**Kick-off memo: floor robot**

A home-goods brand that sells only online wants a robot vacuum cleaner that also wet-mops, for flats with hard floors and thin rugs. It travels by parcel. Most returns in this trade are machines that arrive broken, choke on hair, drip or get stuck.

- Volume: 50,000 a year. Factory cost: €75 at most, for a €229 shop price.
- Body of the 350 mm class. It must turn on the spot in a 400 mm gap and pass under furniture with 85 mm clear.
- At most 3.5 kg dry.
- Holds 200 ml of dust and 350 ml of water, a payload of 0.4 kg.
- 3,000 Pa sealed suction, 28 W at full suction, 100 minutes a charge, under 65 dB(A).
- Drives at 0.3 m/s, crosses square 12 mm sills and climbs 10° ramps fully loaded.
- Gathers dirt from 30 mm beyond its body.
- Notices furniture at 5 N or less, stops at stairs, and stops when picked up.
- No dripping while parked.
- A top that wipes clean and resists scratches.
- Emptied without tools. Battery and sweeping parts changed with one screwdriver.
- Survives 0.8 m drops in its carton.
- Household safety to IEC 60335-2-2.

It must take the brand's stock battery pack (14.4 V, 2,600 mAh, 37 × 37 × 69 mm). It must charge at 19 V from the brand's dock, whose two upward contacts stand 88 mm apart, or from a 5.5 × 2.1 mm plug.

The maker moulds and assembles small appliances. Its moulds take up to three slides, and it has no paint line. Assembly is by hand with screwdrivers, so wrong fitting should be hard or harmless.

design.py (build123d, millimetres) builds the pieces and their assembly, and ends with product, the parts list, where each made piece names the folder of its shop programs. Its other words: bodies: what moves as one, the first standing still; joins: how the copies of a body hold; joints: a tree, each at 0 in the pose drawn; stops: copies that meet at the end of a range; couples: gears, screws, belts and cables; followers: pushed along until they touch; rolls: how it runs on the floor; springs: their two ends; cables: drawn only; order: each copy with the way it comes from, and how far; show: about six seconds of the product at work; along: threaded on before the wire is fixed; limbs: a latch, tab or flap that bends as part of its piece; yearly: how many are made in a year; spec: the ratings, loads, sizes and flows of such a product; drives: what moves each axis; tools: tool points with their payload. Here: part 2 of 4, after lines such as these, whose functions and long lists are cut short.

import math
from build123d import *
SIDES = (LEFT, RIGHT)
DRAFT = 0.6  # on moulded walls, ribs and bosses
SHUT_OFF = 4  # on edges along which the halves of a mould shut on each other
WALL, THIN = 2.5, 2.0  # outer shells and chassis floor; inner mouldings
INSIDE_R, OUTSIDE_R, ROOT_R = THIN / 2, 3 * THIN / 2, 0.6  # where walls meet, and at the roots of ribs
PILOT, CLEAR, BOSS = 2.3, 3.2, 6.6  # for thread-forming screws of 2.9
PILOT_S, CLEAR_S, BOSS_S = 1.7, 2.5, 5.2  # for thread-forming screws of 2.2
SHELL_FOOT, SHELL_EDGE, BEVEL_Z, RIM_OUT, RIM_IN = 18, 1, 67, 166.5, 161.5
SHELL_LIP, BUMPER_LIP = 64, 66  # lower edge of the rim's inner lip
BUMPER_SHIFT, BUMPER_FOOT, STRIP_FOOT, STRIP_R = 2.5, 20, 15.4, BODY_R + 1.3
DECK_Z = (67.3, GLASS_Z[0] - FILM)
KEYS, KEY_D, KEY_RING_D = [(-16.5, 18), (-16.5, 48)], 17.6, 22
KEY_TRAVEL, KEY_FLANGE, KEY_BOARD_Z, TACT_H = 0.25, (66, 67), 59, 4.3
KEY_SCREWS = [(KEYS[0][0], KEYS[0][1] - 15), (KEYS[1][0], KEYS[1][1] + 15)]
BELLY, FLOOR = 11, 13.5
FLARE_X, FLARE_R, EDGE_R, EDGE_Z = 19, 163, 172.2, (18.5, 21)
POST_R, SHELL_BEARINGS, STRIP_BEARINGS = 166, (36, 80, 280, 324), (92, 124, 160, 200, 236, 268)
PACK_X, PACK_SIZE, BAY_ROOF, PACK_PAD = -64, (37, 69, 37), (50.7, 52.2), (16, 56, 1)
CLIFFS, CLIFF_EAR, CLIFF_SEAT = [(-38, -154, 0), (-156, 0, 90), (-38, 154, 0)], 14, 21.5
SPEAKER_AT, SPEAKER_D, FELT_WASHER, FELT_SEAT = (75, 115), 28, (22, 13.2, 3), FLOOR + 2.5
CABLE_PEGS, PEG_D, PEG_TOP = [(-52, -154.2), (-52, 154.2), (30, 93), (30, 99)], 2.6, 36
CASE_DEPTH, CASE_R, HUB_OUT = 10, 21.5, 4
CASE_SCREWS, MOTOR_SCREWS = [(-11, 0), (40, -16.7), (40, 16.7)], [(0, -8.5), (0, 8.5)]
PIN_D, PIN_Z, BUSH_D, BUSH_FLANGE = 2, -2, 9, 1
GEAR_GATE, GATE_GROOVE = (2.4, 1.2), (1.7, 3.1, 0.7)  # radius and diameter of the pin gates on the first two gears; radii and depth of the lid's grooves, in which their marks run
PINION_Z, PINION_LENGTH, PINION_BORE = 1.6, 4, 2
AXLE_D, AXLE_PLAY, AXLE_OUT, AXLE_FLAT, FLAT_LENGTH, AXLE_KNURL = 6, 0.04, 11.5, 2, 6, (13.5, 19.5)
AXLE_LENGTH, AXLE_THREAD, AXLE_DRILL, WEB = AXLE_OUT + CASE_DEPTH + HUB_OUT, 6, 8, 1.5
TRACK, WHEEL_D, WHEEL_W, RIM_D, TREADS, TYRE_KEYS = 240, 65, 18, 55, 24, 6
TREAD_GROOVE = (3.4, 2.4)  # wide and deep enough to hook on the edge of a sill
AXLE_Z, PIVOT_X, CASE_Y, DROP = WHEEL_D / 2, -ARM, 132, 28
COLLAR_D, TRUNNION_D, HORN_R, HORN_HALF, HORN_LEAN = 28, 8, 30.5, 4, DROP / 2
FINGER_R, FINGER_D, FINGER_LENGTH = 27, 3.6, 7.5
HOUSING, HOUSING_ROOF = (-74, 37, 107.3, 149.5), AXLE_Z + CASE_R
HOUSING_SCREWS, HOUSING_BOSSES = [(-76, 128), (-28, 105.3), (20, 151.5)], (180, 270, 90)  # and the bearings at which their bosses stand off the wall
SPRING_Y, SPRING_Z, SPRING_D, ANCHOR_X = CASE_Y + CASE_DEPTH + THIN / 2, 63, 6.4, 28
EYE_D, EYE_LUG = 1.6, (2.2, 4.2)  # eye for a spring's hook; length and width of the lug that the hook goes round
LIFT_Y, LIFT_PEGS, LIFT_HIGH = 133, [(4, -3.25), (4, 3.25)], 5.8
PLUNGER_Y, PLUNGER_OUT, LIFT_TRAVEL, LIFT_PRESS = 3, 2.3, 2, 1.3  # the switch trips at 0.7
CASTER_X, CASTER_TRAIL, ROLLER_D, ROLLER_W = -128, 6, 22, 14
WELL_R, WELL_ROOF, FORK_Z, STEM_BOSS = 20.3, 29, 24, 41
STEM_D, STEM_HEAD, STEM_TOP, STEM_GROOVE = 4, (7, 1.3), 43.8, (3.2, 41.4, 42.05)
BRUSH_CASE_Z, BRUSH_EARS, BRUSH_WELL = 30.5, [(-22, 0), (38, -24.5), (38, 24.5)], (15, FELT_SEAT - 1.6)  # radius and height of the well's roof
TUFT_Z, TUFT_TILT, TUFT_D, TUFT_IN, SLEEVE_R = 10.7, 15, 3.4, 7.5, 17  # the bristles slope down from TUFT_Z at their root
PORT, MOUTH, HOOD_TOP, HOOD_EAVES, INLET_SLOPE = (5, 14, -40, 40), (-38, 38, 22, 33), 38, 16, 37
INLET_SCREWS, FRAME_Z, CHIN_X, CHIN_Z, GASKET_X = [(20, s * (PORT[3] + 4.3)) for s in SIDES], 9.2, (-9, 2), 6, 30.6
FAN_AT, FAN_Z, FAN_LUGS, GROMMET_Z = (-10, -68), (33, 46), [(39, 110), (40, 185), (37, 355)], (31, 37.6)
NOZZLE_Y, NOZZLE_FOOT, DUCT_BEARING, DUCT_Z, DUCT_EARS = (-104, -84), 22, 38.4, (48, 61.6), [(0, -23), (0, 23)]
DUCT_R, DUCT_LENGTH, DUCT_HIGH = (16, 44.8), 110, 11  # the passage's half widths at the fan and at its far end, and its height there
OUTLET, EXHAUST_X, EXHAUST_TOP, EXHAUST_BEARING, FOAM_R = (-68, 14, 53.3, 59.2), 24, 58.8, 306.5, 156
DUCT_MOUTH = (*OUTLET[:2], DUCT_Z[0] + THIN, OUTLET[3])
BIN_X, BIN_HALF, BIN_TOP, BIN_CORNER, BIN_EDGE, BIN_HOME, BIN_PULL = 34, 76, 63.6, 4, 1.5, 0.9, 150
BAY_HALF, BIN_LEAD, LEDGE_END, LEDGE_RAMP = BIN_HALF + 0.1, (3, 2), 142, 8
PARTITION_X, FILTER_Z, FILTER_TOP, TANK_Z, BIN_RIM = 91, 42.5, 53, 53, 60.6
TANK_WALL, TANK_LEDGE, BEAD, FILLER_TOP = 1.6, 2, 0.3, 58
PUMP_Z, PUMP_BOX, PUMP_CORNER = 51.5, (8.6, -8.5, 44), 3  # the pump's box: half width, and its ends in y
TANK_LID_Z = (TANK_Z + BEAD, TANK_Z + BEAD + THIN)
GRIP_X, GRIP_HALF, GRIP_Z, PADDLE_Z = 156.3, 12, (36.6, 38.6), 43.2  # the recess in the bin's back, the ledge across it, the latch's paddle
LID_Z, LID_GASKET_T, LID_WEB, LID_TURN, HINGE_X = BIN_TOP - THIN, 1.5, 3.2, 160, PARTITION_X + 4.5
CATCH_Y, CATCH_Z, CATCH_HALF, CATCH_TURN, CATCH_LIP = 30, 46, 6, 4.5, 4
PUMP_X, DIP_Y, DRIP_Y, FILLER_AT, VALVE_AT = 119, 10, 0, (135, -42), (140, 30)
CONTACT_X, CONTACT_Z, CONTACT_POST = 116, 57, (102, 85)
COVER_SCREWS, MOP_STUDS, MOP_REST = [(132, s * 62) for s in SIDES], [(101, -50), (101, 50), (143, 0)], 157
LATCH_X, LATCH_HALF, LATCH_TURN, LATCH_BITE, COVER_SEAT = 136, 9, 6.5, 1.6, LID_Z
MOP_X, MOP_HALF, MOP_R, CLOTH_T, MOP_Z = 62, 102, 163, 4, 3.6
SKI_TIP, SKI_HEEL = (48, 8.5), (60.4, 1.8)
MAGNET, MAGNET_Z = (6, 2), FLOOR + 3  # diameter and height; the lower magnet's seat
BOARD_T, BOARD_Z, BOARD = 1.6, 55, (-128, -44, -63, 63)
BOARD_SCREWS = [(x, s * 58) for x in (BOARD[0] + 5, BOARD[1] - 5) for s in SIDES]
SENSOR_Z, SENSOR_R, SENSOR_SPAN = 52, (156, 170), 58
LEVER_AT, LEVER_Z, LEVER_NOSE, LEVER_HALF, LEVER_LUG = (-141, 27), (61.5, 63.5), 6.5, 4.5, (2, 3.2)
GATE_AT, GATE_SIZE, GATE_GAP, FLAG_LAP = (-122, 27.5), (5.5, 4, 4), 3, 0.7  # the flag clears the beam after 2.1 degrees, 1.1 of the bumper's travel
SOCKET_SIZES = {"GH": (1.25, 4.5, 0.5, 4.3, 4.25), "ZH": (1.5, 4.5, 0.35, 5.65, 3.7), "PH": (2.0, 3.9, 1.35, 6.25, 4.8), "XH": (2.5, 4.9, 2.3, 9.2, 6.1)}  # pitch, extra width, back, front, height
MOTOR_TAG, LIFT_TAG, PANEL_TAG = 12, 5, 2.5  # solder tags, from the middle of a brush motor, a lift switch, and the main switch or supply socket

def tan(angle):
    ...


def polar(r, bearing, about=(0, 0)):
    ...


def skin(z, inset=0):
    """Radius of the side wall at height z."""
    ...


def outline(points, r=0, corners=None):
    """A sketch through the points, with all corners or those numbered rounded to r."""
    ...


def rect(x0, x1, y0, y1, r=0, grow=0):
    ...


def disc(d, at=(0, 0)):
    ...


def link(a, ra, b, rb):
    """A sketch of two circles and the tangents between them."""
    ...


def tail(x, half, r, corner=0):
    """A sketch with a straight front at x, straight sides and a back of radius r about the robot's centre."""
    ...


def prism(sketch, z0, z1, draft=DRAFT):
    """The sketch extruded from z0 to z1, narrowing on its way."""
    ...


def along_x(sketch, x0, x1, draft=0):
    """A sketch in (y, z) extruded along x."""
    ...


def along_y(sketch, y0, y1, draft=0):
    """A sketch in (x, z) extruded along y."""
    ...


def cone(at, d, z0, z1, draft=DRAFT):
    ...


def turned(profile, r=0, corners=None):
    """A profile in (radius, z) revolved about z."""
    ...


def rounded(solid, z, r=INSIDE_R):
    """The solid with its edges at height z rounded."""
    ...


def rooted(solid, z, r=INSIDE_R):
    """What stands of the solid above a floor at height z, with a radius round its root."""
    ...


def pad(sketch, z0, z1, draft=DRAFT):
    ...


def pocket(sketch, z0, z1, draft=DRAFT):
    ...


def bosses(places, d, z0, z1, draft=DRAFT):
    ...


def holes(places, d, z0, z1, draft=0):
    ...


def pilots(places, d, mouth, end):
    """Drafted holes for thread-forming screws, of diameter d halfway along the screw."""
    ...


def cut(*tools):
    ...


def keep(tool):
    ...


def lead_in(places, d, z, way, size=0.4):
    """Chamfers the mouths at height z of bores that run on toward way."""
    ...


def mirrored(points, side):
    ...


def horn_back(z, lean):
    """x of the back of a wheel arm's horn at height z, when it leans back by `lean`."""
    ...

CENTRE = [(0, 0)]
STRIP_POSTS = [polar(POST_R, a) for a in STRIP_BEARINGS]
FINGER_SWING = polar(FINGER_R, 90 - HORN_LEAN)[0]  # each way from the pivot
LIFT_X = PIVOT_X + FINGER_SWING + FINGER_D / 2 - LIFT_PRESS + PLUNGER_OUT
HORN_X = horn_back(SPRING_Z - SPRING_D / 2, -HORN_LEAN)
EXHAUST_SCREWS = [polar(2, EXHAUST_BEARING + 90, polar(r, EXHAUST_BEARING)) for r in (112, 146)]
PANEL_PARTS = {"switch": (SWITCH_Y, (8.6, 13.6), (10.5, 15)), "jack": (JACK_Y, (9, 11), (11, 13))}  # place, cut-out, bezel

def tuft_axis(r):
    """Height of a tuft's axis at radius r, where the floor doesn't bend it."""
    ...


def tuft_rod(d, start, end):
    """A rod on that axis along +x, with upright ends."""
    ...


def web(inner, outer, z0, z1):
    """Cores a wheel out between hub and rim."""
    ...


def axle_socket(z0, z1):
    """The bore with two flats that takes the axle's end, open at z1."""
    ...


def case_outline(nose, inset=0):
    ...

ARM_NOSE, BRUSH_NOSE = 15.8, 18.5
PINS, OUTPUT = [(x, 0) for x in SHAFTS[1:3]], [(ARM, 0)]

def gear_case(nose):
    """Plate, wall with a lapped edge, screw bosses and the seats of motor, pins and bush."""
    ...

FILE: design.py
def gear_lid(nose):
    top = CASE_DEPTH + THIN
    pad(case_outline(nose, 0.15), CASE_DEPTH, top)
    lap = prism(case_outline(nose, THIN + 0.2), CASE_DEPTH, CASE_DEPTH - 1, 0) - prism(case_outline(nose, THIN + 1.3), CASE_DEPTH, CASE_DEPTH - 1, 0)
    add(lap.cut(*(cone(at, BOSS_S + 1.5, 0, top, 0) for at in CASE_SCREWS), prism(rect(-nose, CASE_SCREWS[0][0], -3, 3), 0, top, 0), prism(rect(24, 41, -25, 25), 0, top, 0)))
    bosses(PINS, 5.4, top, CASE_DEPTH + HUB_OUT - 0.4)
    bosses(OUTPUT, BUSH_D + 4, top, CASE_DEPTH + HUB_OUT)
    holes(PINS, PIN_D + 0.06, CASE_DEPTH, top + 0.3)
    holes(OUTPUT, BUSH_D - 0.04, CASE_DEPTH, CASE_DEPTH + HUB_OUT)
    lead_in(PINS, PIN_D, CASE_DEPTH, 1, 0.2)
    inner, outer, depth = GATE_GROOVE
    cut(*(cone(at, 2 * outer, CASE_DEPTH, CASE_DEPTH + depth, 10) - cone(at, 2 * inner + 0.3, CASE_DEPTH + depth, CASE_DEPTH, 10) for at in PINS))
    lead_in(OUTPUT, BUSH_D, CASE_DEPTH, 1, 0.3)
    holes(CASE_SCREWS, CLEAR_S, CASE_DEPTH, top)


def make_arm_case():
    shoulder = HOUSING[2] + THIN + 0.3 - CASE_Y
    with BuildPart() as part:
        # The collar holds the motor and is the arm's inner journal; the radius at its root lies in the chamfer of the motor's can
        add(turned([(12.3, -THIN), (11, -THIN), (11, -1), (15.3, -1), (15.3, -THIN), (15.05, shoulder), (COLLAR_D / 2, shoulder), (COLLAR_D / 2 - 0.05, shoulder - 3.4), (12.6, shoulder - 3.4)], 0.7, [0]))
        gear_case(ARM_NOSE)
    return part.part


def make_arm_lid(side):
    """With the outer trunnion, and the horn that the spring pulls. The horn's finger trips the lift switch as the wheel hangs free."""
    top, shoulder, end = CASE_DEPTH + THIN, HOUSING[3] - 2.6 - CASE_Y, HORN_R + 3.2
    horn = lambda *points: mirrored([polar(back, -HORN_LEAN, polar(up, 270 - HORN_LEAN)) for back, up in points], side)
    eye_x, eye_y = HORN_X - PIVOT_X, side * (AXLE_Z - SPRING_Z)
    with BuildPart() as part:
        gear_lid(ARM_NOSE)
        pad(outline(horn((-HORN_HALF, 12), (HORN_HALF, 12), (HORN_HALF, end), (-HORN_HALF, end)), 1.5, [2, 3]), CASE_DEPTH, top, 0)
        pad(rect(eye_x - 2, eye_x + EYE_LUG[0], eye_y - EYE_LUG[1] / 2, eye_y + EYE_LUG[1] / 2, 0.6), CASE_DEPTH, top, 0)
        holes([(eye_x - EYE_D / 2, eye_y)], EYE_D, CASE_DEPTH, top)
        bosses(horn((0, FINGER_R)), FINGER_D, CASE_DEPTH, CASE_DEPTH - FINGER_LENGTH)
        bosses(CENTRE, TRUNNION_D + 3, top, shoulder)
        bosses(CENTRE, TRUNNION_D, shoulder, shoulder + 3.2)
        holes(CENTRE, 4.4, CASE_DEPTH, shoulder + 1.4, DRAFT)
    return part.part


def make_brush_case():
    with BuildPart() as part:
        gear_case(BRUSH_NOSE)
        for x, y in BRUSH_EARS:
            ear = link((x, y), 3.3, (x, y * 0.7) if y else (x + 6, 0), 3.3)
            add(prism(ear, -THIN, 0, 0) - prism(case_outline(BRUSH_NOSE, 1), -THIN, 0, 0))
        holes(BRUSH_EARS, CLEAR_S, -THIN, 0)
    return part.part


def make_brush_lid():
    with BuildPart() as part:
        gear_lid(BRUSH_NOSE)
    return part.part


def make_ring(outer, bore, length):
    with BuildPart() as part:
        bosses(CENTRE, outer, 0, length, 0)
        holes(CENTRE, bore, 0, length)
    return part.part


def make_felt_washer():
    """Squeezed between floor and gearbox; it keeps the dust of the brush's opening out of the body."""
    return make_ring(*FELT_WASHER)


WHEEL_Z = (TRACK / 2 - WHEEL_W / 2 - CASE_Y, TRACK / 2 + WHEEL_W / 2 - CASE_Y)
WHEEL_MID = sum(WHEEL_Z) / 2
TYRE_KEY_AT = [polar(RIM_D / 2 - 0.2, 360 * k / TYRE_KEYS) for k in range(TYRE_KEYS)]


def make_wheel_hub():
    """Its lugs run from the middle to each side in turn, so that the tyre neither slips nor walks off."""
    (low, high), r, seat = WHEEL_Z, RIM_D / 2, -AXLE_OUT
    with BuildPart() as part:
        add(turned([(0, seat - WEB), (5, seat - WEB), (r - 2.2, seat - WEB - 0.3), (r - 2, low), (r, low), (r + 0.1, WHEEL_MID), (r, high), (r - 1.8, high), (r - 2, seat), (0, seat)], INSIDE_R, [2, 8]))
        bosses(CENTRE, 10.5, seat, seat + FLAT_LENGTH - 0.1)
        for k, end in enumerate(WHEEL_Z):
            bosses(TYRE_KEY_AT[k::2], 2.8, WHEEL_MID, end)
        add([prism(rect(4.5, r - 1, -0.7, 0.7), seat, seat + 4.5).rotate(Axis.Z, 360 * (k + 0.5) / 6) for k in range(6)])
        axle_socket(seat, seat + FLAT_LENGTH - 0.1)
    return part.part


def make_tyre():
    (low, high), r = WHEEL_Z, WHEEL_D / 2
    with BuildPart() as part:
        add(turned([(RIM_D / 2 - 0.3, low), (r - 1, low), (r, low + 1.5), (r, high - 1.5), (r - 1, high), (RIM_D / 2 - 0.3, high)]))
        for k, end in enumerate(WHEEL_Z):
            holes(TYRE_KEY_AT[k::2], 2.6, WHEEL_MID, end)
        groove = rect(r - TREAD_GROOVE[1], r + 1, -TREAD_GROOVE[0] / 2, TREAD_GROOVE[0] / 2)
        cut(*(prism(groove, WHEEL_MID, end, 0).rotate(Axis.Z, 360 * (k + phase) / TREADS) for end, phase in ((low, 0.25), (high, 0.75)) for k in range(TREADS)))
    return part.part


def housing_plan(side, inset=0):
    x0, x1, y0, y1 = HOUSING
    return outline(mirrored([(x0 + inset, y0 + inset), (x1 - inset, y0 + inset), (x1 - inset, y1 - inset), (x0 + inset, y1 - inset)], side), 5 - inset)


def housing_notches(side):
    """The upper halves of the arm's two bearings, open below."""
    _, _, y0, y1 = HOUSING
    tools = []
    for d, ys in ((COLLAR_D, (y0 - 3, y0 + 5)), (TRUNNION_D, (y1 - 5, y1 + 3))):
        r = d / 2 + 0.15
        tools.append(along_y(link((PIVOT_X, AXLE_Z), r, (PIVOT_X, 0), r + AXLE_Z * tan(SHUT_OFF)), *sorted(side * y for y in ys)))
    return tools


def anchor_eye(side):
    return along_y(disc(EYE_D, (ANCHOR_X + EYE_D / 2, SPRING_Z)), side * SPRING_Y - THIN, side * SPRING_Y + THIN)


def make_wheel_housing(side):
    """Its roof is the arm's upper stop, the end of the horn's slot the lower one."""
    top, screws, pegs = HOUSING_ROOF + THIN, mirrored(HOUSING_SCREWS, side), [(LIFT_X + x, side * (LIFT_Y + y)) for x, y in LIFT_PEGS]
    tip_x, low, high = ANCHOR_X - EYE_LUG[0], SPRING_Z - EYE_LUG[1] / 2, SPRING_Z + EYE_LUG[1] / 2
    anchor = [(ANCHOR_X, HOUSING_ROOF), (ANCHOR_X, low), (tip_x, low), (tip_x + 0.1, high), (ANCHOR_X + 4, high), (ANCHOR_X + 8, HOUSING_ROOF)]
    tyre = (-26, 26, side * (TRACK / 2 - WHEEL_W / 2 - 1), side * (TRACK / 2 + WHEEL_W / 2 + 1))
    front, stop, finger = PIVOT_X - 12.8, horn_back(top, DROP - HORN_LEAN), PIVOT_X - FINGER_SWING
    inner, outer, tip = SPRING_Y - 1.6, SPRING_Y + 1.6, SPRING_Y - FINGER_LENGTH - 1.6
    slot = [(front, outer), (front, inner), (finger - 2.4, inner), (finger - 2.4, tip), (finger + 2.4, tip), (finger + 2.4, inner), (stop, inner), (stop, outer)]
    with BuildPart() as part:
        add(rounded(prism(housing_plan(side), FLOOR, top), top, OUTSIDE_R))
        bosses(screws, BOSS, FLOOR, FLOOR + 10)
        dome = rounded(prism(rect(*tyre, 3, 1.6), HOUSING_ROOF, DECK_Z[0] - 0.1), DECK_Z[0] - 0.1, WALL)
        add([dome, rooted(dome, top) & prism(housing_plan(side, OUTSIDE_R + 1), top, DECK_Z[0])])
        add(along_y(outline(anchor), side * SPRING_Y - THIN, side * SPRING_Y + THIN) & prism(rect(0, 50, side * SPRING_Y - 1.1, side * SPRING_Y + 1.1), HOUSING_ROOF, high))
        bosses(pegs, 2.09, top, top + 4, 0)  # the lift switch is pressed on
        bosses(pegs, 2.09, top + 4, top + 4.8, 25)
        cut(rounded(prism(housing_plan(side, THIN), FLOOR, HOUSING_ROOF), HOUSING_ROOF))
        cut(rounded(prism(rect(*tyre, 1.5), HOUSING_ROOF - INSIDE_R, WHEEL_D + 0.8), WHEEL_D + 0.8))
        pocket(outline(mirrored(slot, side)), HOUSING_ROOF, top, 0)
        cut(*housing_notches(side), anchor_eye(side))
        pilots(screws, PILOT, FLOOR, FLOOR + 10)
    return part.part


def extension_spring(wire, outer, coils, fitted):
    """Wire, outside diameter, coils, and the free and the fitted length, both inside the hooks."""
    return wire, outer, coils, round((coils + 1) * wire + 2 * (outer - 2 * wire), 1), round(fitted, 1)


# Each spring reaches from eye to eye
# 10.6 N and 2.4 of initial tension are 7.2 N at the wheel; the rated torque adds 3.6, and 12 N of weight keep the arm on its stop
SUSPENSION_SPRING = extension_spring(0.7, SPRING_D, 50, ANCHOR_X - HORN_X)
# One spring draws the noses of both levers together: 4 N and 1 of initial tension are 2.2 N at the bumper
LEVER_SPRING = extension_spring(0.5, 5, 34, 2 * (LEVER_AT[1] - LEVER_HALF))


def make_spring(sizes):
    wire, outer, _, _, fitted = sizes
    with BuildPart() as part:
        bosses(CENTRE, outer, 0, fitted, 0)
        holes(CENTRE, outer - 2 * wire, 0, fitted)
    return part.part


BRUSH_SEAT, HUB_FOOT, TUFTS = BRUSH_CASE_Z - CASE_DEPTH - AXLE_OUT, 5.2, (0, 120, 240)


def tuft_roots(end):
    return [tuft_rod(TUFT_D, TUFT_IN, end).rotate(Axis.Z, a) for a in TUFTS]


def make_brush_hub():
    """Moulded over the roots of three tufts. Its underside is a smooth dome that slides over sills."""
    seat, r, top, sleeve = BRUSH_SEAT, 13, BRUSH_WELL[1] - 0.7, TUFT_D + 2.4
    rim = tuft_axis(r)
    rib = along_y(outline([(4, seat - WEB), (r - 1.5, rim - 0.4), (r - 1.6, tuft_axis(r - 1.6) + 3.2), (TUFT_IN + 0.7, top), (4, top)]), -5, 5) & prism(rect(0, r, -3.2, 3.2), HUB_FOOT, top)
    with BuildPart() as part:
        add(turned([(0, seat - WEB), (2.7, seat - WEB), (2.8, HUB_FOOT), (4.4, HUB_FOOT), (r - 0.2, rim - 1), (r, rim), (r - 0.1, rim + 1), (r - 2, rim + 1), (4.5, seat - WEB + 0.3), (0, seat - WEB + 0.3)]))
        bosses(CENTRE, 10, seat - WEB, seat + FLAT_LENGTH - 0.1)
        add([shape.rotate(Axis.Z, a) for a in TUFTS for shape in (rib, tuft_rod(sleeve, r - 3, SLEEVE_R))])
        cut(*tuft_roots(SLEEVE_R + 1))
        axle_socket(seat, seat + FLAT_LENGTH - 0.1)
    return part.part


# ---- Caster

ROLLER_AT, CHEEK = (CASTER_TRAIL, ROLLER_D / 2), (ROLLER_W / 2 + 0.5, ROLLER_W / 2 + 3)
ROLLER_SEAT, ROLLER_THROAT, SKIRT_Z = 2.96, 2.4, 15


def make_caster_fork():
    """The roller's pin snaps into slit cheeks, so that the roller is pulled out from below to clear it of hair."""
    r, top, (x, z) = WELL_R - 1, FORK_Z + THIN, ROLLER_AT
    slit = [(2.2, z - 5), (ROLLER_THROAT / 2, z - 1.6), (ROLLER_THROAT / 2 - 0.02, z), (0.7, z), (0.6, FORK_Z - 3)]
    with BuildPart() as part:
        add(turned([(0, FORK_Z), (r - 1.7, FORK_Z), (r - 1.5, SKIRT_Z), (r, SKIRT_Z), (r - 0.2, top - 1), (r - 1.2, top), (0, top)], INSIDE_R, [1]))
        bosses(CENTRE, STEM_D + 4.2, top, WELL_ROOF)
        for s in SIDES:
            cheek = along_y(link(ROLLER_AT, 4, (3, FORK_Z + 4), 8), -15, 15)
            add(cheek & prism(rect(-15, 15, s * CHEEK[0], s * CHEEK[1]), FORK_Z + 1, 5))
        holes(CENTRE, STEM_D - 0.04, FORK_Z, WELL_ROOF)
        cut(along_y(disc(ROLLER_SEAT, ROLLER_AT), -12, 12), along_y(outline([(x + s * half, up) for s in SIDES for half, up in slit[::s]]), -12, 12))
    return part.part


def make_caster_roller():
    r, half = ROLLER_D / 2, ROLLER_W / 2
    with BuildPart() as part:
        with BuildSketch(Plane.XZ):
            with BuildLine():
                ThreePointArc((r - 1.5, -half), (r, 0), (r - 1.5, half))
                Polyline((r - 1.5, half), (1.66, half), (1.58, 0), (1.66, -half), (r - 1.5, -half))
            make_face()
        revolve(axis=Axis.Z)
        for s in SIDES:
            web(3.4, r - 3, s * half, s * 1)
    return part.part


def make_caster_stem():
    """z = 0 is the top of the head's bearing face; knurled into the fork."""
    r, (head, high), (groove, low, up), top = STEM_D / 2, STEM_HEAD, STEM_GROOVE, STEM_TOP - FORK_Z
    low, up = low - FORK_Z, up - FORK_Z
    with BuildPart() as part:
        add(turned([(0, -high), (head / 2 - 0.3, -high), (head / 2, 0.3 - high), (head / 2, 0), (r, 0), (r, low), (groove / 2, low), (groove / 2, up), (r, up), (r, top - 0.4), (r - 0.4, top), (0, top)]))
    return part.part


def make_bumper_lever(side):
    """About its pivot: a paddle on the bumper's boss, a nose with an eye for the spring and a flag in the light gate."""
    (low, high), (px, py), (long, wide), half = LEVER_Z, LEVER_AT, LEVER_LUG, LEVER_HALF
    bx, by = polar(POST_R, STRIP_BEARINGS[2])
    face, reach, flag = bx - BUMPER_SHIFT + 3.15 - px, by - py, GATE_AT[0] - px
    lug = [(-LEVER_NOSE - wide / 2, -half - long), (-LEVER_NOSE + wide / 2, -half - long), (-LEVER_NOSE + wide / 2, -half)]
    plan = [*lug, (3.5, -half), (6, -3.2), (flag + 0.7, -3.2), (flag + 0.7, 3.2), (6, 3.2), (face + 5, reach + 5), (face, reach + 5), (face, reach - 6), (-4.5, 4), (-LEVER_NOSE - 2.5, 0), (-LEVER_NOSE - 2.5, -half), (-LEVER_NOSE - wide / 2, -half)]
    with BuildPart() as part:
        pad(outline(mirrored(plan, side)), low, high, 0)
        pad(rect(face, face + 1.8, side * (reach - 6), side * (reach + 5)), low, low - 4)
        pad(rect(flag - 0.6, flag + 0.6, side * -2.6, side * (GATE_AT[1] - py + FLAG_LAP)), low, BOARD_Z + BOARD_T + 1.8)
        holes([(-LEVER_NOSE, side * (EYE_D / 2 - half))], EYE_D, low, high)
        holes(CENTRE, 5.05, low, high)
    return part.part


# ---- Air path

def mouth_tool():
    return along_x(rect(*MOUTH, 3), GASKET_X + 9, GASKET_X - 2.6, DRAFT)

def hood_body(inset):
    """Its roof runs beside the frame's ramp, so that the air keeps its speed up to the mouth."""
    body = prism(rect(PORT[0] - THIN - 0.2 + inset, GASKET_X + 0.5 - inset, PORT[2] - THIN - 0.2 + inset, PORT[3] + THIN + 0.2 - inset), FLOOR, HOOD_TOP)
    roof = lambda x: (x, HOOD_EAVES + (x - PORT[0]) * tan(INLET_SLOPE) + (THIN - inset) / math.cos(math.radians(INLET_SLOPE)))
    return body & along_y(outline([(0, 0), roof(0), roof(40), (40, 0)]), -60, 60)


def make_inlet_hood():
    with BuildPart() as part:
        add(hood_body(0))
        bosses(INLET_SCREWS, BOSS, FLOOR, FLOOR + 10)
        cut(hood_body(THIN), mouth_tool())
        pilots(INLET_SCREWS, PILOT, FLOOR, FLOOR + 10)
    return part.part


def make_inlet_frame():
    """Frames the floor port. Its sloping chin brings the air down to the floor and carries the lip; its ramp lifts the dirt to the bin's mouth."""
    (x0, x1, y0, y1), (tip, heel) = PORT, CHIN_X
    back, sill, half = GASKET_X - THIN - 0.3, MOUTH[2], y1 + 9
    chin = along_y(outline([(tip, BELLY), (tip, BELLY - 0.6), (heel, CHIN_Z), (x1 + 1.8, CHIN_Z), (x1 + 1.8, FRAME_Z), (back + 5, FRAME_Z), (back + 5, BELLY)]), -60, 60)
    hollow = along_y(outline([(tip + 3.5, BELLY + 0.1), (heel + 0.3, CHIN_Z + 1.8), (x1, CHIN_Z + 1.8), (x1, BELLY + 0.1)]), -60, 60)
    room = (along_y(outline([(x1 + 3.6, FRAME_Z), (back, FRAME_Z), (back, sill - 2.6), (x1 + 3.7, BELLY + 0.2)]), y0, y1) & prism(rect(x0, back - 1.8, y0 + 2.1, y1 - 2.1), FRAME_Z, sill)).solid()
    with BuildPart() as part:
        add(chin & prism(rect(tip - 1, back + 6, -half, half), BELLY, 0))
        cut((hollow & prism(rect(tip, x1 - 0.1, 1.8 - half, half - 1.8), BELLY, 0)) - rooted(prism(rect(*PORT, 0, 1.8), CHIN_Z, BELLY + 1), CHIN_Z + 1.8, ROOT_R))
        add(along_y(outline([(x1, BELLY), (back + 1, BELLY), (back + 1, BELLY + (back + 1 - x1) * tan(INLET_SLOPE))]), y0, y1) & prism(rect(x0, back, y0 + 0.3, y1 - 0.3), BELLY, sill))
        add(rooted(prism(rect(x1 + 5, back, y0 + 0.3, y1 - 0.3), BELLY, BELLY + 2 * INSIDE_R), BELLY))
        cut(room.fillet(INSIDE_R, [edge for edge in room.edges() if edge.center().Z > FRAME_Z + 2]))
        pocket(rect(*PORT, 2), CHIN_Z, BELLY)
        holes(INLET_SCREWS, CLEAR, FRAME_Z, BELLY)
    return part.part


def make_strip(w, h, t):
    """A flat rectangle cut from soft sheet."""
    with BuildPart() as part:
        pad(rect(-w / 2, w / 2, 0, h, 1), 0, t, 0)
    return part.part


LIP, FLAP, EXHAUST_FOAM = (PORT[3] - PORT[2] + 16, 8.4, 1), (MOUTH[1] - MOUTH[0] + 6, 19, 0.5), (58.5, 43.8, 5)
# All gaskets of the bin are soft, semi-closed EPDM foam, 5 kPa at 30% and 8 kPa at 50%: the two at its front push 10 N at the latch, the lid's 6 N
GASKET_T, GASKET_WEB = 5, 5  # squeezed by 30% as the bin stands at its latch, by 48% as it is pushed home


def gasket_outlines(window):
    """Outside and opening of the foam gasket for a window (y0, y1, z0, z1), about its middle."""
    w, h = window[1] - window[0], window[3] - window[2]
    return (w + 2 * GASKET_WEB, h + 2 * GASKET_WEB), (w, h)


def make_gasket(window):
    (w, h), (iw, ih) = gasket_outlines(window)
    with BuildPart() as part:
        pad(rect(-w / 2, w / 2, -h / 2, h / 2, 2), 0, GASKET_T, 0)
        pocket(rect(-iw / 2, iw / 2, -ih / 2, ih / 2, 2), 0, GASKET_T, 0)
    return part.part


FAN_GASKET = (34, 26, 3)


def make_fan_gasket():
    return make_ring(*FAN_GASKET)


def duct_plan(grow=0):
    return link((0, 0), DUCT_R[0] + grow, (DUCT_LENGTH, 0), DUCT_R[1] + grow)


def duct_passage():
    """The room in the suction duct, which widens from the fan's inlet along +x."""
    low, high = DUCT_Z
    mid = (low + high) / 2
    room = (prism(duct_plan(), low, high, 0) & along_x(rect(-60, 60, mid - DUCT_HIGH / 2, mid + DUCT_HIGH / 2), DUCT_LENGTH - 10, -20, DRAFT)).solid()
    corners = [edge for edge in room.edges() if edge.center().X < DUCT_LENGTH - 11 and abs(edge.center().Z - mid) > 1]
    return room.fillet(INSIDE_R, corners)


def duct_slab(x0, x1, half, end):
    """What lies between two planes across the robot, from the suction duct's underside to `end`, in its own frame."""
    mid = (OUTLET[0] + OUTLET[1]) / 2
    return prism(rect(x0, x1, mid - half, mid + half), DUCT_Z[0], end).moved(Pos(-FAN_AT[0], -FAN_AT[1])).rotate(Axis.Z, -DUCT_BEARING)


def make_suction_duct():
    """About the fan's axis, along +x to the bin's outlet."""
    low, high = DUCT_Z
    with BuildPart() as part:
        add(rounded(prism(duct_plan(2.3), low, high), high, OUTSIDE_R))
        keep(duct_slab(-100, GASKET_X - 1, 200, high))
        for end in (DUCT_MOUTH[2] - GASKET_WEB, DUCT_MOUTH[3] + GASKET_WEB):  # the flange backs the gasket
            add(duct_slab(GASKET_X - THIN, GASKET_X + 0.04, (OUTLET[1] - OUTLET[0]) / 2 + GASKET_WEB + 1, end))
        pad(link(DUCT_EARS[0], 3.6, DUCT_EARS[1], 3.61), low, low + 1.8, 0)
        cut(duct_passage())
        holes(CENTRE, FAN_GASKET[1], low, low + 4)
        holes(DUCT_EARS, 2.8, low, high)
    return part.part


def exhaust_plan(inset=0):
    """From the fan's nozzle, between bin and wheel, to the vent."""
    x, inner, outer, wheel = EXHAUST_X + inset, NOZZLE_Y[1] + 2.7 - inset, NOZZLE_Y[0] - 2.7 + inset, HOUSING[1] + 2.5 + inset
    far = polar(inset, EXHAUST_BEARING - 90, polar(190, EXHAUST_BEARING))
    bend = (far[0] - (far[1] - inner) / tan(EXHAUST_BEARING), inner)
    plan = outline([(x, inner), (x, outer), (wheel, outer), (wheel, -190), far, bend], INSIDE_R + inset, [2])
    return plan.fillet_2d(2 * THIN - inset, plan.vertices().sort_by_distance(bend)[:1])


def exhaust_passage():
    return rounded(prism(exhaust_plan(THIN), FLOOR, EXHAUST_TOP - 1.8), EXHAUST_TOP - 1.8)


def exhaust_notch():
    return prism(rect(EXHAUST_X - 6, EXHAUST_X + 5, *NOZZLE_Y, 0, 0.7), FLOOR, FAN_Z[1] + 0.3)


def exhaust_floor():
    """The chassis's floor and rising edge, which close the duct from below."""
    return turned([(FLARE_R - 1, FLOOR), (FLARE_R - 5, FLOOR), (FLARE_R - 5, 0), (260, 0), (260, EDGE_Z[1]), (EDGE_R - 1, EDGE_Z[1])], OUTSIDE_R, [0])


def behind_vent():
    """What lies inside the vent panel's flange."""
    return turned([(0, FLOOR), (skin(FLOOR, WALL + 1.8), FLOOR), (skin(EXHAUST_TOP, WALL + 1.8), EXHAUST_TOP), (0, EXHAUST_TOP)])


def make_exhaust_duct():
    with BuildPart() as part:
        add(rounded(prism(exhaust_plan(), FLOOR, EXHAUST_TOP), EXHAUST_TOP, OUTSIDE_R))
        keep(behind_vent())
        bosses(EXHAUST_SCREWS, BOSS, FLOOR, FLOOR + 10)
        bosses([(50, y) for y in (-101.3, -94.5, -88.2)], PEG_D, EXHAUST_TOP, EXHAUST_TOP + 6)  # the leads of switch and socket lie between these pegs
        cut(exhaust_passage())
        cut(exhaust_notch(), exhaust_floor())
        pilots(EXHAUST_SCREWS, PILOT, FLOOR, FLOOR + 10)
    return part.part


# ---- Bin, tank and mop

BIN_R = skin(BIN_TOP)
BIN_FLOOR, HINGE_AT, LID_BACK = FLOOR + THIN, (HINGE_X, LID_Z), PARTITION_X + 0.8
COVER_HALF, KNUCKLE_R = BIN_HALF - TANK_WALL - 0.3, THIN + 0.1
COVER_X = HINGE_X + THIN / tan((180 - LID_TURN) / 2)  # the open lid lies on this edge
HINGE_SEAT, HINGE_BORE = 1.97, 2.15


def bin_front(z):
    """x of the bin's drafted front wall."""
    return BIN_X + (BIN_TOP - z) * tan(DRAFT)


def bin_windows():
    """The mouth, and the outlet to the fan, whose mullions carry the rim."""
    (y0, y1, *heights), mullion, count = OUTLET, 1.6, 4
    pitch = (y1 - y0 + mullion) / count
    outlets = [rect(y0 + k * pitch, y0 + (k + 1) * pitch - mullion, *heights, 1) for k in range(count)]
    return [along_x(rect(*MOUTH, 3), BIN_X, BIN_X + 4.5, DRAFT), *(along_x(outlet, BIN_X, BIN_X + 4.5) for outlet in outlets)]


def contact_seat():
    """In the right wall, over the tank's lid."""
    return along_y(rect(CONTACT_X - 7, CONTACT_X + 7, CONTACT_Z - 2.5, CONTACT_Z + 2.5), BIN_HALF - 3, BIN_HALF)


def bin_notches():
    """Lower the walls under lid and cover and behind the hinge's ears. The last three are the thumb's recess, its mouth, and the gap under the latch, by which spilt water drains."""
    half, wide = BIN_HALF - TANK_WALL + 0.05, BIN_HALF + 9
    recess = prism(rect(GRIP_X, BIN_R - 2.6, -GRIP_HALF, GRIP_HALF, INSIDE_R + 0.5), BIN_TOP, GRIP_Z[1])
    return [prism(rect(0, HINGE_X - 2.5, -wide, wide), BIN_TOP, BIN_RIM, SHUT_OFF), prism(rect(HINGE_X + 2.5, COVER_X + 0.75, -wide, wide), BIN_TOP, LID_Z - 2.1, SHUT_OFF),
            prism(rect(HINGE_X, 200, -half, half), BIN_TOP, LID_Z, 0), rounded(recess, GRIP_Z[1]), prism(rect(GRIP_X + 3, 190, 0.3 - GRIP_HALF, GRIP_HALF - 0.3), BIN_TOP, GRIP_Z[1], SHUT_OFF),
            prism(rect(GRIP_X - 4, GRIP_X + 2, -LATCH_HALF - 1.5, LATCH_HALF + 1.5), BIN_TOP, TANK_LID_Z[1] - 0.5)]


def finger_pocket():
    """Under the ledge of the recess, open below."""
    return rounded(prism(rect(GRIP_X - 0.9, 190, -GRIP_HALF - 0.9, GRIP_HALF + 0.9, INSIDE_R + 0.5), FLOOR, GRIP_Z[0]), GRIP_Z[0])


def tank_body(inset, z0, z1, draft=DRAFT):
    """The tank's plan round the recess, inset from the walls above its ledge, and narrowing from z0 to z1."""
    wall = TANK_WALL + inset
    recess = rect(GRIP_X, 200, -GRIP_HALF, GRIP_HALF, 0, wall + abs(z1 - z0) * tan(draft))
    return prism(tail(PARTITION_X + 0.7 + inset, BIN_HALF - wall, BIN_R - wall), z0, z1, draft) - prism(recess, z1, z0, draft)


def round_tank_body(inset, z0, z1, draft=DRAFT, floor=True, r=INSIDE_R):
    """The same with its upright corners rounded, and those round its floor at z1."""
    body = tank_body(inset, z0, z1, draft).solid()
    return body.fillet(r, [edge for edge in body.edges() if (z1 - 0.1 if floor else z1 + 0.1) < edge.center().Z < z0 - 0.1])


def pump_box(grow=0):
    half, y0, y1 = PUMP_BOX
    return rect(PUMP_X - half, PUMP_X + half, y0, y1, PUMP_CORNER + grow, grow)


def make_bin():
    """Dust chamber (205 ml under the filter) and water tank (350 ml) in one tub."""
    front, half, ledge, (long, high), pipe = PARTITION_X - 0.7, BIN_HALF - THIN, CATCH_Z + 0.1, BIN_LEAD, PUMP_Z - THIN - BEAD
    tub = prism(tail(BIN_X, BIN_HALF, BIN_R, BIN_CORNER), BIN_TOP, FLOOR)
    with BuildPart() as part:
        add(tub.fillet(BIN_EDGE, tub.edges().group_by(Axis.Z)[0].sort_by(Axis.X)[:-1]))  # the lower edges that run in the bay
        pocket(rect(BIN_X + THIN, front, -half, half, 2), BIN_TOP, FILTER_Z)
        cut(rounded(prism(rect(BIN_X + 3.2, front - 0.75, 1.2 - half, half - 1.2, 2), FILTER_Z, BIN_FLOOR), BIN_FLOOR))
        cut(round_tank_body(0, BIN_TOP, TANK_Z, r=ROOT_R), round_tank_body(TANK_LEDGE, TANK_Z, BIN_FLOOR))
        cut(*bin_notches(), finger_pocket())
        # A finger hooks behind this lip while the thumb presses the paddle; the front edge has a lead-in
        pad(rect(BIN_R - 3, BIN_R - 1.1, -GRIP_HALF - 1.5, GRIP_HALF + 1.5), GRIP_Z[0], GRIP_Z[0] - 4.5)
        cut(along_y(outline([(bin_front(FLOOR) + x, FLOOR + z) for x, z in ((-long, 0), (long, 0), (-long, 2 * high))]), -80, 80))
        # The lug of the lid's catch
        lug = [(BIN_X + 1, ledge), (BIN_X - 1.2, ledge), (BIN_X - 1.2, ledge + 0.5), (BIN_X + 1, ledge + 5)]
        add(along_y(outline(lug), CATCH_Y + 0.3 - CATCH_HALF / 2, CATCH_Y - 0.3 + CATCH_HALF / 2))
        # Standpipe for the drip tube, and sockets for the magnets that hold the mop plate
        add(rooted(cone((PUMP_X, DRIP_Y), 9, BIN_FLOOR, pipe), BIN_FLOOR))
        holes([(PUMP_X, DRIP_Y)], 6.1, FLOOR, pipe, DRAFT)
        add([rooted(cone(at, MAGNET[0] + 4.4, BIN_FLOOR, MAGNET_Z + 2 * MAGNET[1] + THIN), BIN_FLOOR, ROOT_R) for at in MOP_STUDS])
        holes(MOP_STUDS, MAGNET[0] + 0.5, FLOOR, MAGNET_Z + 2 * MAGNET[1], DRAFT)
        lead_in(MOP_STUDS, MAGNET[0] + 0.5, FLOOR, 1)
        cut(*bin_windows(), contact_seat(), along_y(disc(HINGE_SEAT, HINGE_AT), -80, 80))
    return part.part


def make_tank_lid():
    """Welded onto the tank's ledge and the standpipe. It is drawn as moulded, standing on its two energy directors, which melt away under the horn."""
    (low, top), tubes, seam, floor = TANK_LID_Z, [(PUMP_X, DIP_Y), (PUMP_X, DRIP_Y)], TANK_LEDGE - 0.7, PUMP_Z - THIN
    with BuildPart() as part:
        add(tank_body(0.6, low, top))
        add(tank_body(seam - 0.05 - BEAD, low, TANK_Z, 45) - tank_body(seam + 0.05, TANK_Z, low, 45))
        add(round_tank_body(TANK_LEDGE + 0.15, low, low - 2, 10, floor=False) - tank_body(TANK_LEDGE + 1.4, low - 2, low, 5))  # a tapered spigot centres it
        # The pump's dry box: a well with a dam, which the cover's gasket shuts; the notch for the leads is filled with silicone
        pad(pump_box(), low, floor)
        pad(pump_box(), top, BIN_RIM)
        pocket(pump_box(-1.4), BIN_RIM, PUMP_Z)
        pocket(rect(PUMP_X - 1.6, PUMP_X + 1.6, PUMP_BOX[2] - 2, PUMP_BOX[2] + 1), BIN_RIM, BIN_RIM - 2.6)
        add(turned([(3.35 - BEAD, floor), (3.35, floor - BEAD), (3.45, floor - BEAD), (3.45 + BEAD, floor)]).moved(Pos(PUMP_X, DRIP_Y)))
        add([prism(rect(PUMP_X + s * 6, PUMP_X + s * 7.5, y - 0.8, y + 0.8), PUMP_Z, PUMP_Z + 2.9, 0) for s in SIDES for y in (-2, 13)])  # cradle of the pump
        bosses([FILLER_AT], 19.6, top, FILLER_TOP)
        bosses(COVER_SCREWS, BOSS_S, top, COVER_SEAT - 1.6)
        holes([FILLER_AT], 16, FILLER_TOP, low, DRAFT)
        pilots(COVER_SCREWS, PILOT_S, COVER_SEAT - 1.6, low + 0.9)
        holes(tubes, 4.6, floor, PUMP_Z)
        holes([VALVE_AT], 4, low, top)
    return part.part


PUMP_SEAL = (0.9, -2.3)  # the gasket's edges, from the outside of the pump's box


def make_pump_gasket():
    """Squeezed by a third between cover and dam."""
    with BuildPart() as part:
        pad(pump_box(PUMP_SEAL[0]), 0, LID_GASKET_T, 0)
        pocket(pump_box(PUMP_SEAL[1]), 0, LID_GASKET_T, 0)
    return part.part


def make_filler_plug():
    """z = 0 is the top of the filler neck, which squeezes its skirt by a fifth."""
    with BuildPart() as part:
        add(turned([(0, 0), (6.2, 0), (6.3, -5), (7.7, -5), (8.4, -4), (8.4, 0), (10, 0), (10, 1.6), (0, 1.6)]))
        pad(rect(-6, 6, -1, 1, 0.5), 1.6, 5.4, 2)
    return part.part


BARB_X, PADDLE_T = RIM_IN - 0.5, 1.8


def make_tank_cover():
    """Shuts the pump's box. Its tongue is the bin's latch: the barb stands behind the rear shell's lip; the paddle lies in the recess, with 16 of room over it for a thumb."""
    barb, low, top, end = BARB_X, PADDLE_Z, PADDLE_Z + PADDLE_T, BIN_R - 1.2
    with BuildPart() as part:
        pad(tail(COVER_X, COVER_HALF, BIN_R), LID_Z, BIN_TOP, 0)
        pad(rect(COVER_X, COVER_X + 1.4, -COVER_HALF, COVER_HALF), LID_Z, TANK_LID_Z[1] + 0.2)
        pocket(rect(LATCH_X, 180, -GRIP_HALF, GRIP_HALF, 0.7), LID_Z, BIN_TOP, 0)
        tongue = [(LATCH_X - 1, LID_Z), (barb - 1.9, LID_Z), (barb - 1.7, low), (end, low), (end, top), (barb + 0.2, top),
                  (barb, BIN_TOP), (barb - 0.05, SHELL_LIP + LATCH_BITE), (barb - 1, SHELL_LIP + LATCH_BITE), (barb - 5, BIN_TOP), (LATCH_X - 1, BIN_TOP)]
        sides = prism(rect(100, 190, -LATCH_HALF, LATCH_HALF), LID_Z, 70) + prism(rect(100, 190, -LATCH_HALF, LATCH_HALF), LID_Z, 40, SHUT_OFF)
        add(along_y(outline(tongue), -15, 15) & sides)
        pad(rect(end - 1.6, end, 1.6 - LATCH_HALF, LATCH_HALF - 1.6), top, top + 2.5)  # the thumb draws the bin by this lip
        holes([FILLER_AT], 26, LID_Z, BIN_TOP)
        bosses(COVER_SCREWS, 8, LID_Z, COVER_SEAT - 1.6)
        holes(COVER_SCREWS, 4.9, BIN_TOP, COVER_SEAT, DRAFT)
        holes(COVER_SCREWS, CLEAR_S, COVER_SEAT - 1.6, BIN_TOP)
    return part.part


def hinge_bore(side):
    return along_y(disc(HINGE_BORE, HINGE_AT), side * (COVER_HALF - 6.5), side * COVER_HALF)


def lid_plan():
    return outline([(BIN_X, -BIN_HALF), (LID_BACK, -BIN_HALF), (LID_BACK, BIN_HALF), (BIN_X, BIN_HALF)], BIN_CORNER, [0, 3])


CATCH_X = (BIN_X - 2.1, BIN_X - 0.3)
CATCH_TIP = (CATCH_X[0] + 0.4 - CATCH_LIP, CATCH_Z - 0.5 - CATCH_LIP)


def catch_window():
    return along_x(rect(CATCH_Y - CATCH_HALF / 2, CATCH_Y + CATCH_HALF / 2, CATCH_Z, CATCH_Z + 6), CATCH_X[0], CATCH_X[1])


def make_bin_lid():
    """Closes the clean side of the filter. Its catch keeps the gasket squeezed, and its ribs keep the filter down."""
    catch, (outer, inner), knee = (CATCH_Y - CATCH_HALF, CATCH_Y + CATCH_HALF), CATCH_X, CATCH_Z - 1.4
    # The catch's tip turns outward: a lip for the finger, and the lead-in over the lug
    tab = [(outer, LID_Z), (inner, LID_Z), (inner - 0.2, knee), (inner - 0.2 - CATCH_LIP, knee - CATCH_LIP), CATCH_TIP, (outer + 0.2, knee + 0.7)]
    bevel = lambda x: outline([(x - 3, BIN_TOP), (x - 3, BIN_TOP - 2), (x + 3, BIN_TOP)])
    with BuildPart() as part:
        pad(lid_plan(), LID_Z, BIN_TOP, 0)
        pad(rect(LID_BACK, HINGE_X, -COVER_HALF, COVER_HALF), LID_Z, BIN_TOP, 0)
        add(along_y(disc(2 * KNUCKLE_R, HINGE_AT), -COVER_HALF, COVER_HALF))
        pad(rect(CATCH_X[0], BIN_X + 1, *catch), LID_Z, BIN_TOP, 0)
        add(along_y(outline(tab), 0, 2 * CATCH_Y) & prism(rect(0, BIN_X + 1, *catch), LID_Z, 30))
        add([prism(rect(BIN_X + 8, PARTITION_X - 10, s * 70, s * 71.4), LID_Z, FILTER_TOP + 0.3) for s in SIDES])
        cut(catch_window(), *(hinge_bore(s) for s in SIDES))
        cut(along_y(bevel(BIN_X - 1), -80, 80))  # lead-in under the rear shell
    return part.part


LID_OPENING = (BIN_X + LID_WEB, LID_BACK - LID_WEB, LID_WEB - BIN_HALF, BIN_HALF - LID_WEB)


def make_lid_gasket():
    """Squeezed by a third between lid and rim."""
    with BuildPart() as part:
        pad(lid_plan(), 0, LID_GASKET_T, 0)
        pocket(rect(*LID_OPENING, 2), 0, LID_GASKET_T, 0)
    return part.part


DRIP_HOLES = [(PUMP_X, y) for y in (-66, -22, 22, 66)]


def under_ski():
    """What lies under the mop plate's front edge, which rises like a ski from its heel, ahead of the cloth."""
    return along_y(outline([(0, 0), (0, SKI_TIP[1]), SKI_TIP, SKI_HEEL, (SKI_HEEL[0], 0)]), -150, 150)


def make_mop_plate():
    """Its channel spreads the water to four drip holes. Three studs with magnets hold it under the bin, one way round only, and a rib backs its rear edge."""
    top, (tip, rise), (heel, low) = MOP_Z + THIN, SKI_TIP, SKI_HEEL
    ski = outline([SKI_TIP, SKI_HEEL, (MOP_X - 0.3, low), (MOP_X - 0.2, MOP_Z), (MOP_X + 1, MOP_Z), (MOP_X + 1, top), (heel - 2.6, top), (tip + 2.4, rise + 1), (tip + 0.1, rise + 1)])
    with BuildPart() as part:
        pad(tail(MOP_X, MOP_HALF, MOP_R), MOP_Z, top + 2.8)
        pocket(tail(MOP_X + 1.6, MOP_HALF - 1.6, MOP_R - 1.6), top + 2.8, top)
        sides = [prism(rect(0, MOP_X + 5, -MOP_HALF, MOP_HALF), MOP_Z, end) for end in (0, BELLY)]
        add([along_y(ski, -110, 110) & side for side in sides])
        add(prism(rect(PUMP_X - 5, PUMP_X + 5, -73, 73, 4), top, top + 2.8) - prism(rect(PUMP_X - 3.6, PUMP_X + 3.6, -71.6, 71.6, 2.6), top + 2.8, top))
        pad(rect(MOP_REST - 0.7, MOP_REST + 0.7, -28, 28), top, FLOOR - 0.1)
        bosses(MOP_STUDS, 9, top, FLOOR)
        bosses(MOP_STUDS, MAGNET[0] + 0.1, FLOOR, MAGNET_Z)
        holes(MOP_STUDS, 5.4, MOP_Z, FLOOR - 1.5, DRAFT)
        holes(MOP_STUDS, 3, FLOOR - 1.5, MAGNET_Z - 1.5, DRAFT)
        holes(DRIP_HOLES, 1.5, MOP_Z, top)
    return part.part


def make_mop_cloth():
    """Its pile is pressed onto the floor by the plate."""
    with BuildPart() as part:
        pad(tail(MOP_X, MOP_HALF, MOP_R), 0, CLOTH_T, 0)
    return part.part


# ---- Circuit boards, bare

def make_main_board():
    with BuildPart() as part:
        pad(rect(*BOARD, 3), 0, BOARD_T, 0)
        holes(BOARD_SCREWS, CLEAR, 0, BOARD_T)
    return part.part


KEY_BOARD = (KEYS[0][0] - 10.5, KEYS[0][0] + 10.5, KEY_SCREWS[0][1] - 4.5, KEY_SCREWS[1][1] + 4.5)


def make_key_board():
    with BuildPart() as part:
        pad(rect(*KEY_BOARD, 2), 0, BOARD_T, 0)
        holes(KEY_SCREWS, CLEAR_S, 0, BOARD_T)
    return part.part


def make_sensor_board():
    """An arc about the bumper's centre. It is fitted parts down, so its own y is the robot's -y."""
    inner, outer = SENSOR_R
    with BuildPart() as part:
        add(Solid.revolve(rect(inner, outer, 0, BOARD_T).moved(Plane.XZ.location), 2 * SENSOR_SPAN, Axis.Z).rotate(Axis.Z, 180 - SENSOR_SPAN))
        holes(STRIP_POSTS[1:-1], CLEAR_S, 0, BOARD_T)
    return part.part


# ---- Bought parts, to their catalogue sizes

def make_screw(d, length):
    """Pan head with a cross recess: thread-forming 2.2 and 2.9, or ISO 7045 M2.5 and M3."""
    head, high = {2.2: (4.2, 1.8), 2.9: (5.5, 2.4), 2.5: (5, 2.1), 3: (5.6, 2.4)}[d]
    tip = [(d / 2 - 0.3, -length), (d / 2, 0.3 - length)] if d in (2.5, 3) else [(0.1 * d, -length), (d / 2, 0.8 * d - length)]
    with BuildPart() as part:
        add(turned([(0, -length), *tip, (d / 2, 0), (head / 2, 0), (head / 2, 0.55 * high), (0.32 * head, high), (0, high)]))
        cut(*(prism(rect(-0.25 * head, 0.25 * head, -0.3, 0.3), high, 0.4 * high, 0).rotate(Axis.Z, a) for a in (0, 90)))
    return part.part


def make_pin(d, length):
    with BuildPart() as part:
        add(turned([(0, 0), (0.4 * d, 0), (d / 2, 0.1 * d), (d / 2, length - 0.1 * d), (0.4 * d, length), (0, length)]))
    return part.part


def make_e_clip():
    with BuildPart() as part:
        bosses(CENTRE, 7, 0, 0.6, 0)
        holes(CENTRE, STEM_GROOVE[0], 0, 0.6)
        pocket(rect(0, 4, -1.35, 1.35), 0, 0.6, 0)
    return part.part


def make_bush():
    """z = 0 is the underside of the flange."""
    with BuildPart() as part:
        add(turned([(3.01, -HUB_OUT), (BUSH_D / 2 - 0.3, -HUB_OUT), (BUSH_D / 2, 0.3 - HUB_OUT), (BUSH_D / 2, 0), (5.5, 0), (5.5, BUSH_FLANGE), (3.3, BUSH_FLANGE), (3.01, 0.3)]))
    return part.part


WHEEL_MOTOR, BRUSH_MOTOR = (24.4, 30.8), (32, 19.5)  # diameter, length


def make_motor_can(size):
    """Can with magnets, bearings and end cap; z = 0 is its front face. The wheel motor has a Hall encoder board on its tail."""
    r, length = size[0] / 2, size[1]
    with BuildPart() as part:
        add(turned([(1.03, 1.6), (3.2, 1.6), (3.2, 0), (r - 0.6, 0), (r, -0.6), (r, -length), (1.03, -length), (1.03, 2.5 - length), (r - 4, 2.5 - length), (r - 4, -4.5), (1.03, -4.5)]))
        holes(MOTOR_SCREWS, 3, 0, -3.5)
        if size == WHEEL_MOTOR:
            add(turned([(4, -length), (r - 1, -length), (r - 1, -length - 1.6), (4, -length - 1.6)]))
            add([prism(rect(x - 1.5, x + 1.5, y - 1.5, y + 1.5), -length - 1.6, -length - 4.5, 0) for x, y in ((-8.5, 0), (0, -8.5))])
            pad(rect(7, 10.5, -5, 5), -length - 1.6, -length - 6, 0)  # the harness's plug
        else:
            add([prism(rect(x - 1, x + 1, -0.3, 0.3), -length, -length - 1.8, 0) for x in (-MOTOR_TAG, MOTOR_TAG)])
    return part.part


def make_motor_rotor(size):
    r, length = size[0] / 2 - 4.4, size[1]
    with BuildPart() as part:
        bosses(CENTRE, 2, THIN + PINION_Z + PINION_LENGTH, -length - (4.5 if size == WHEEL_MOTOR else 0), 0)
        bosses(CENTRE, PINION_BORE + 0.04, THIN + PINION_Z, THIN + PINION_Z + PINION_LENGTH, 0)  # the shaft's knurled end
        add(turned([(0, -4.7), (r, -4.7), (r, 6.5 - length), (2.5, 6.5 - length), (2.5, 2.7 - length), (0, 2.7 - length)]))
        if size == WHEEL_MOTOR:
            bosses(CENTRE, 12.5, -length - 2.2, -length - 4.5, 0)  # the encoder's magnet disc
    return part.part


def scroll(inset, end):
    """The blower's spiral, which opens anticlockwise into a nozzle along +x."""
    outer, inner = FAN_AT[1] - NOZZLE_Y[0] - inset, NOZZLE_Y[1] - FAN_AT[1] - inset
    tongue = math.degrees(math.asin(inner / (30.5 - inset)))
    spiral = [polar(30.5 - inset + (outer - 30.5 + inset) * k / 8, tongue + (270 - tongue) * k / 8) for k in range(9)]
    arcs = [Edge.make_three_point_arc(*spiral[k:k + 3]) for k in range(0, 8, 2)]
    return Face(Wire(arcs + list(Wire.make_polygon([spiral[-1], (end, -outer), (end, inner), spiral[0]], close=False).edges())))


def diffuser(inset, end):
    """The nozzle's floor falls toward its mouth."""
    low = FAN_Z[0] + inset
    return along_y(outline([(4, low), (end - 8, NOZZLE_FOOT + inset), (end, NOZZLE_FOOT + inset), (end, low)]), NOZZLE_Y[0] - FAN_AT[1] + inset, NOZZLE_Y[1] - FAN_AT[1] - inset)


def make_fan_housing():
    """Scroll, inlet, three lugs and the stator with its bearings and driver, about the fan's axis."""
    (low, top), end = FAN_Z, EXHAUST_X + 6 - FAN_AT[0]
    lugs, ears = [polar(r, a) for r, a in FAN_LUGS], [polar(y, DUCT_BEARING + 90) for _, y in DUCT_EARS]
    with BuildPart() as part:
        pad(scroll(0, end), low, top, 0)
        add([prism(link(at, 5, polar(26, a), 6), low + 0.3, low + 2.3, 0) for at, (_, a) in zip(lugs, FAN_LUGS)])
        bosses(ears, 6, top, DUCT_Z[0], 0)
        bosses(CENTRE, 32, low, low - 18, 0)
        add(diffuser(0, end))
        pocket(scroll(1.5, end + 1), low + 1.5, top - 1.5, 0)
        cut(diffuser(1.5, end))
        cut(turned([(0, low - 14.5), (1.53, low - 14.5), (1.53, low - 2), (10.5, low - 2), (10.5, low - 15), (14.5, low - 15), (14.5, low + 2), (0, low + 2)]))
        holes(CENTRE, 24, top - 2, top)
        holes(lugs, 6.5, low, top)
        holes(ears, 2.5, top - 2, DUCT_Z[0])
    return part.part


def make_fan_impeller():
    """Impeller with nine swept blades, on the outer rotor's bell and shaft."""
    low = FAN_Z[0]
    blade = Face(Wire([Edge.make_three_point_arc(polar(12, 0), polar(20, -24), polar(27, -42)), Edge.make_line(polar(27, -42), polar(27, -38.5)),
                       Edge.make_three_point_arc(polar(27, -38.5), polar(20, -19.5), polar(12, 6)), Edge.make_line(polar(12, 6), polar(12, 0))]))
    with BuildPart() as part:
        add(turned([(0, low - 14.4), (1.5, low - 14.4), (1.5, low - 1.8), (11, low - 1.8), (11, low - 13), (13.5, low - 13), (13.5, low + 2.2), (27.5, low + 2.2), (27.5, low + 3.2), (6, low + 3.2), (0, low + 8)]))
        add([prism(blade, low + 3.2, low + 9.6, 0).rotate(Axis.Z, 40 * k) for k in range(9)])
        add(turned([(11.5, low + 9.6), (27.5, low + 9.6), (27.5, low + 10.4), (11.5, low + 10.4)]))
    return part.part


def make_grommet():
    (low, top), lug = GROMMET_Z, FAN_Z[0] + 0.3
    with BuildPart() as part:
        add(turned([(2.25, low), (4.4, low), (4.4, lug), (3.25, lug), (3.25, lug + 2), (4.4, lug + 2), (4.4, top), (2.25, top)]))
    return part.part


def make_battery():
    """Four 18650 cells, two by two, in a sleeve with the protection board."""
    w, length, h = PACK_SIZE
    with BuildPart() as part:
        add(along_y(rect(-w / 2, w / 2, 0, h, 9.2), -length / 2, length / 2))
    return part.part


def make_cliff_sensor():
    with BuildPart() as part:
        pad(rect(-10, 10, -3.8, 3.8, 1), FLOOR, CLIFF_SEAT + 3, 0)
        pad(rect(-8, 8, -2.5, 2.5, 1), BELLY + 0.3, FLOOR, 0)
        pad(link((8, 0), 3, (CLIFF_EAR, 0), 2.9), CLIFF_SEAT, CLIFF_SEAT + 1.6, 0)
        holes([(CLIFF_EAR, 0)], CLEAR_S, CLIFF_SEAT, CLIFF_SEAT + 2)
    return part.part


def make_lift_switch():
    """Lies on its side on two pegs; its plunger points along -x, toward the horn's finger."""
    with BuildPart() as part:
        pad(rect(0, 6.5, -6.4, 6.4, 0.5), 0, LIFT_HIGH, 0)
        add([prism(rect(6.5, 8.5, y - 0.45, y + 0.45), 2.7, 3.1, 0) for y in (-LIFT_TAG, 0, LIFT_TAG)])
        holes(LIFT_PEGS, 2, 0, LIFT_HIGH)
        pocket(rect(0, 0.6 + LIFT_TRAVEL, PLUNGER_Y - 0.8, PLUNGER_Y + 0.8), 1.4, 4.4, 0)
    return part.part


def make_lift_plunger():
    with BuildPart() as part:
        pad(rect(-PLUNGER_OUT, 0.6, PLUNGER_Y - 0.75, PLUNGER_Y + 0.75), 1.45, 4.35, 0)
    return part.part


def make_tact_switch():
    with BuildPart() as part:
        pad(rect(-3, 3, -3, 3, 0.3), 0, 3.5, 0)
        holes(CENTRE, 3.6, 2 - KEY_TRAVEL, 3.5)
    return part.part


def make_tact_button():
    with BuildPart() as part:
        bosses(CENTRE, 3.5, 2, TACT_H, 0)
    return part.part


def make_light_gate():
    long, wide, high = GATE_SIZE
    with BuildPart() as part:
        pad(rect(-long / 2, long / 2, -wide / 2, wide / 2), 0, high, 0)
        pocket(rect(-GATE_GAP / 2, GATE_GAP / 2, -wide, wide), 1.2, high, 0)
    return part.part


def make_socket(series, ways):
    """Side-entry JST socket with its keyed plug, mouth along +x, about the middle of the pin row."""
    pitch, extra, back, front, high = SOCKET_SIZES[series]
    half = (pitch * (ways - 1) + extra) / 2
    with BuildPart() as part:
        pad(rect(-back, front, -half, half), 0, high, 0)
        pad(rect(front, front + 2, 0.1 - half, half - 0.1), 0.6, high - 0.2, 0)
        pocket(rect(front - 3, front, 1.2 - half, half - 1.2), high - 0.6, high, 0)
    return part.part


def make_panel_part(kind):
    """Snap-in main switch or 5.5 x 2.1 supply socket; z = 0 is the bezel's back."""
    _, (w, h), (bw, bh) = PANEL_PARTS[kind]
    with BuildPart() as part:
        pad(rect(-w / 2, w / 2, -h / 2, h / 2, 0, -0.05), 0, -11, 0)
        pad(rect(-bw / 2, bw / 2, -bh / 2, bh / 2, 0.5), 0, 0.9, 0)
        add([along_x(outline([(s * (h / 2 - 0.1), -2.4), (s * (h / 2 + 0.4), -2.4), (s * (h / 2 - 0.1), -6)]), -2, 2) for s in SIDES])
        add([prism(rect(-1.8, 1.8, y - 0.3, y + 0.3), -11, -14, 0) for y in (-PANEL_TAG, PANEL_TAG)])
        if kind == "switch":
            add(along_x(outline([(-5, 0.9), (5, 0.9), (5, 2), (0, 1.2), (-5, 1)]), -3.4, 3.4))
        else:
            cut(turned([(1, 1), (1, -8), (3, -8), (3, 1)]))
    return part.part

def make_speaker():
    with BuildPart() as part:
        add(turned([(0, 1.5), (11, 1.5), (12.5, 0), (SPEAKER_D / 2, 0), (SPEAKER_D / 2, 2.5), (8, 3.5), (8, 6), (0, 6)]))
    return part.part


PADS_Y, PADS_BACK = BIN_HALF - 0.1, BIN_HALF - TANK_WALL - 0.1
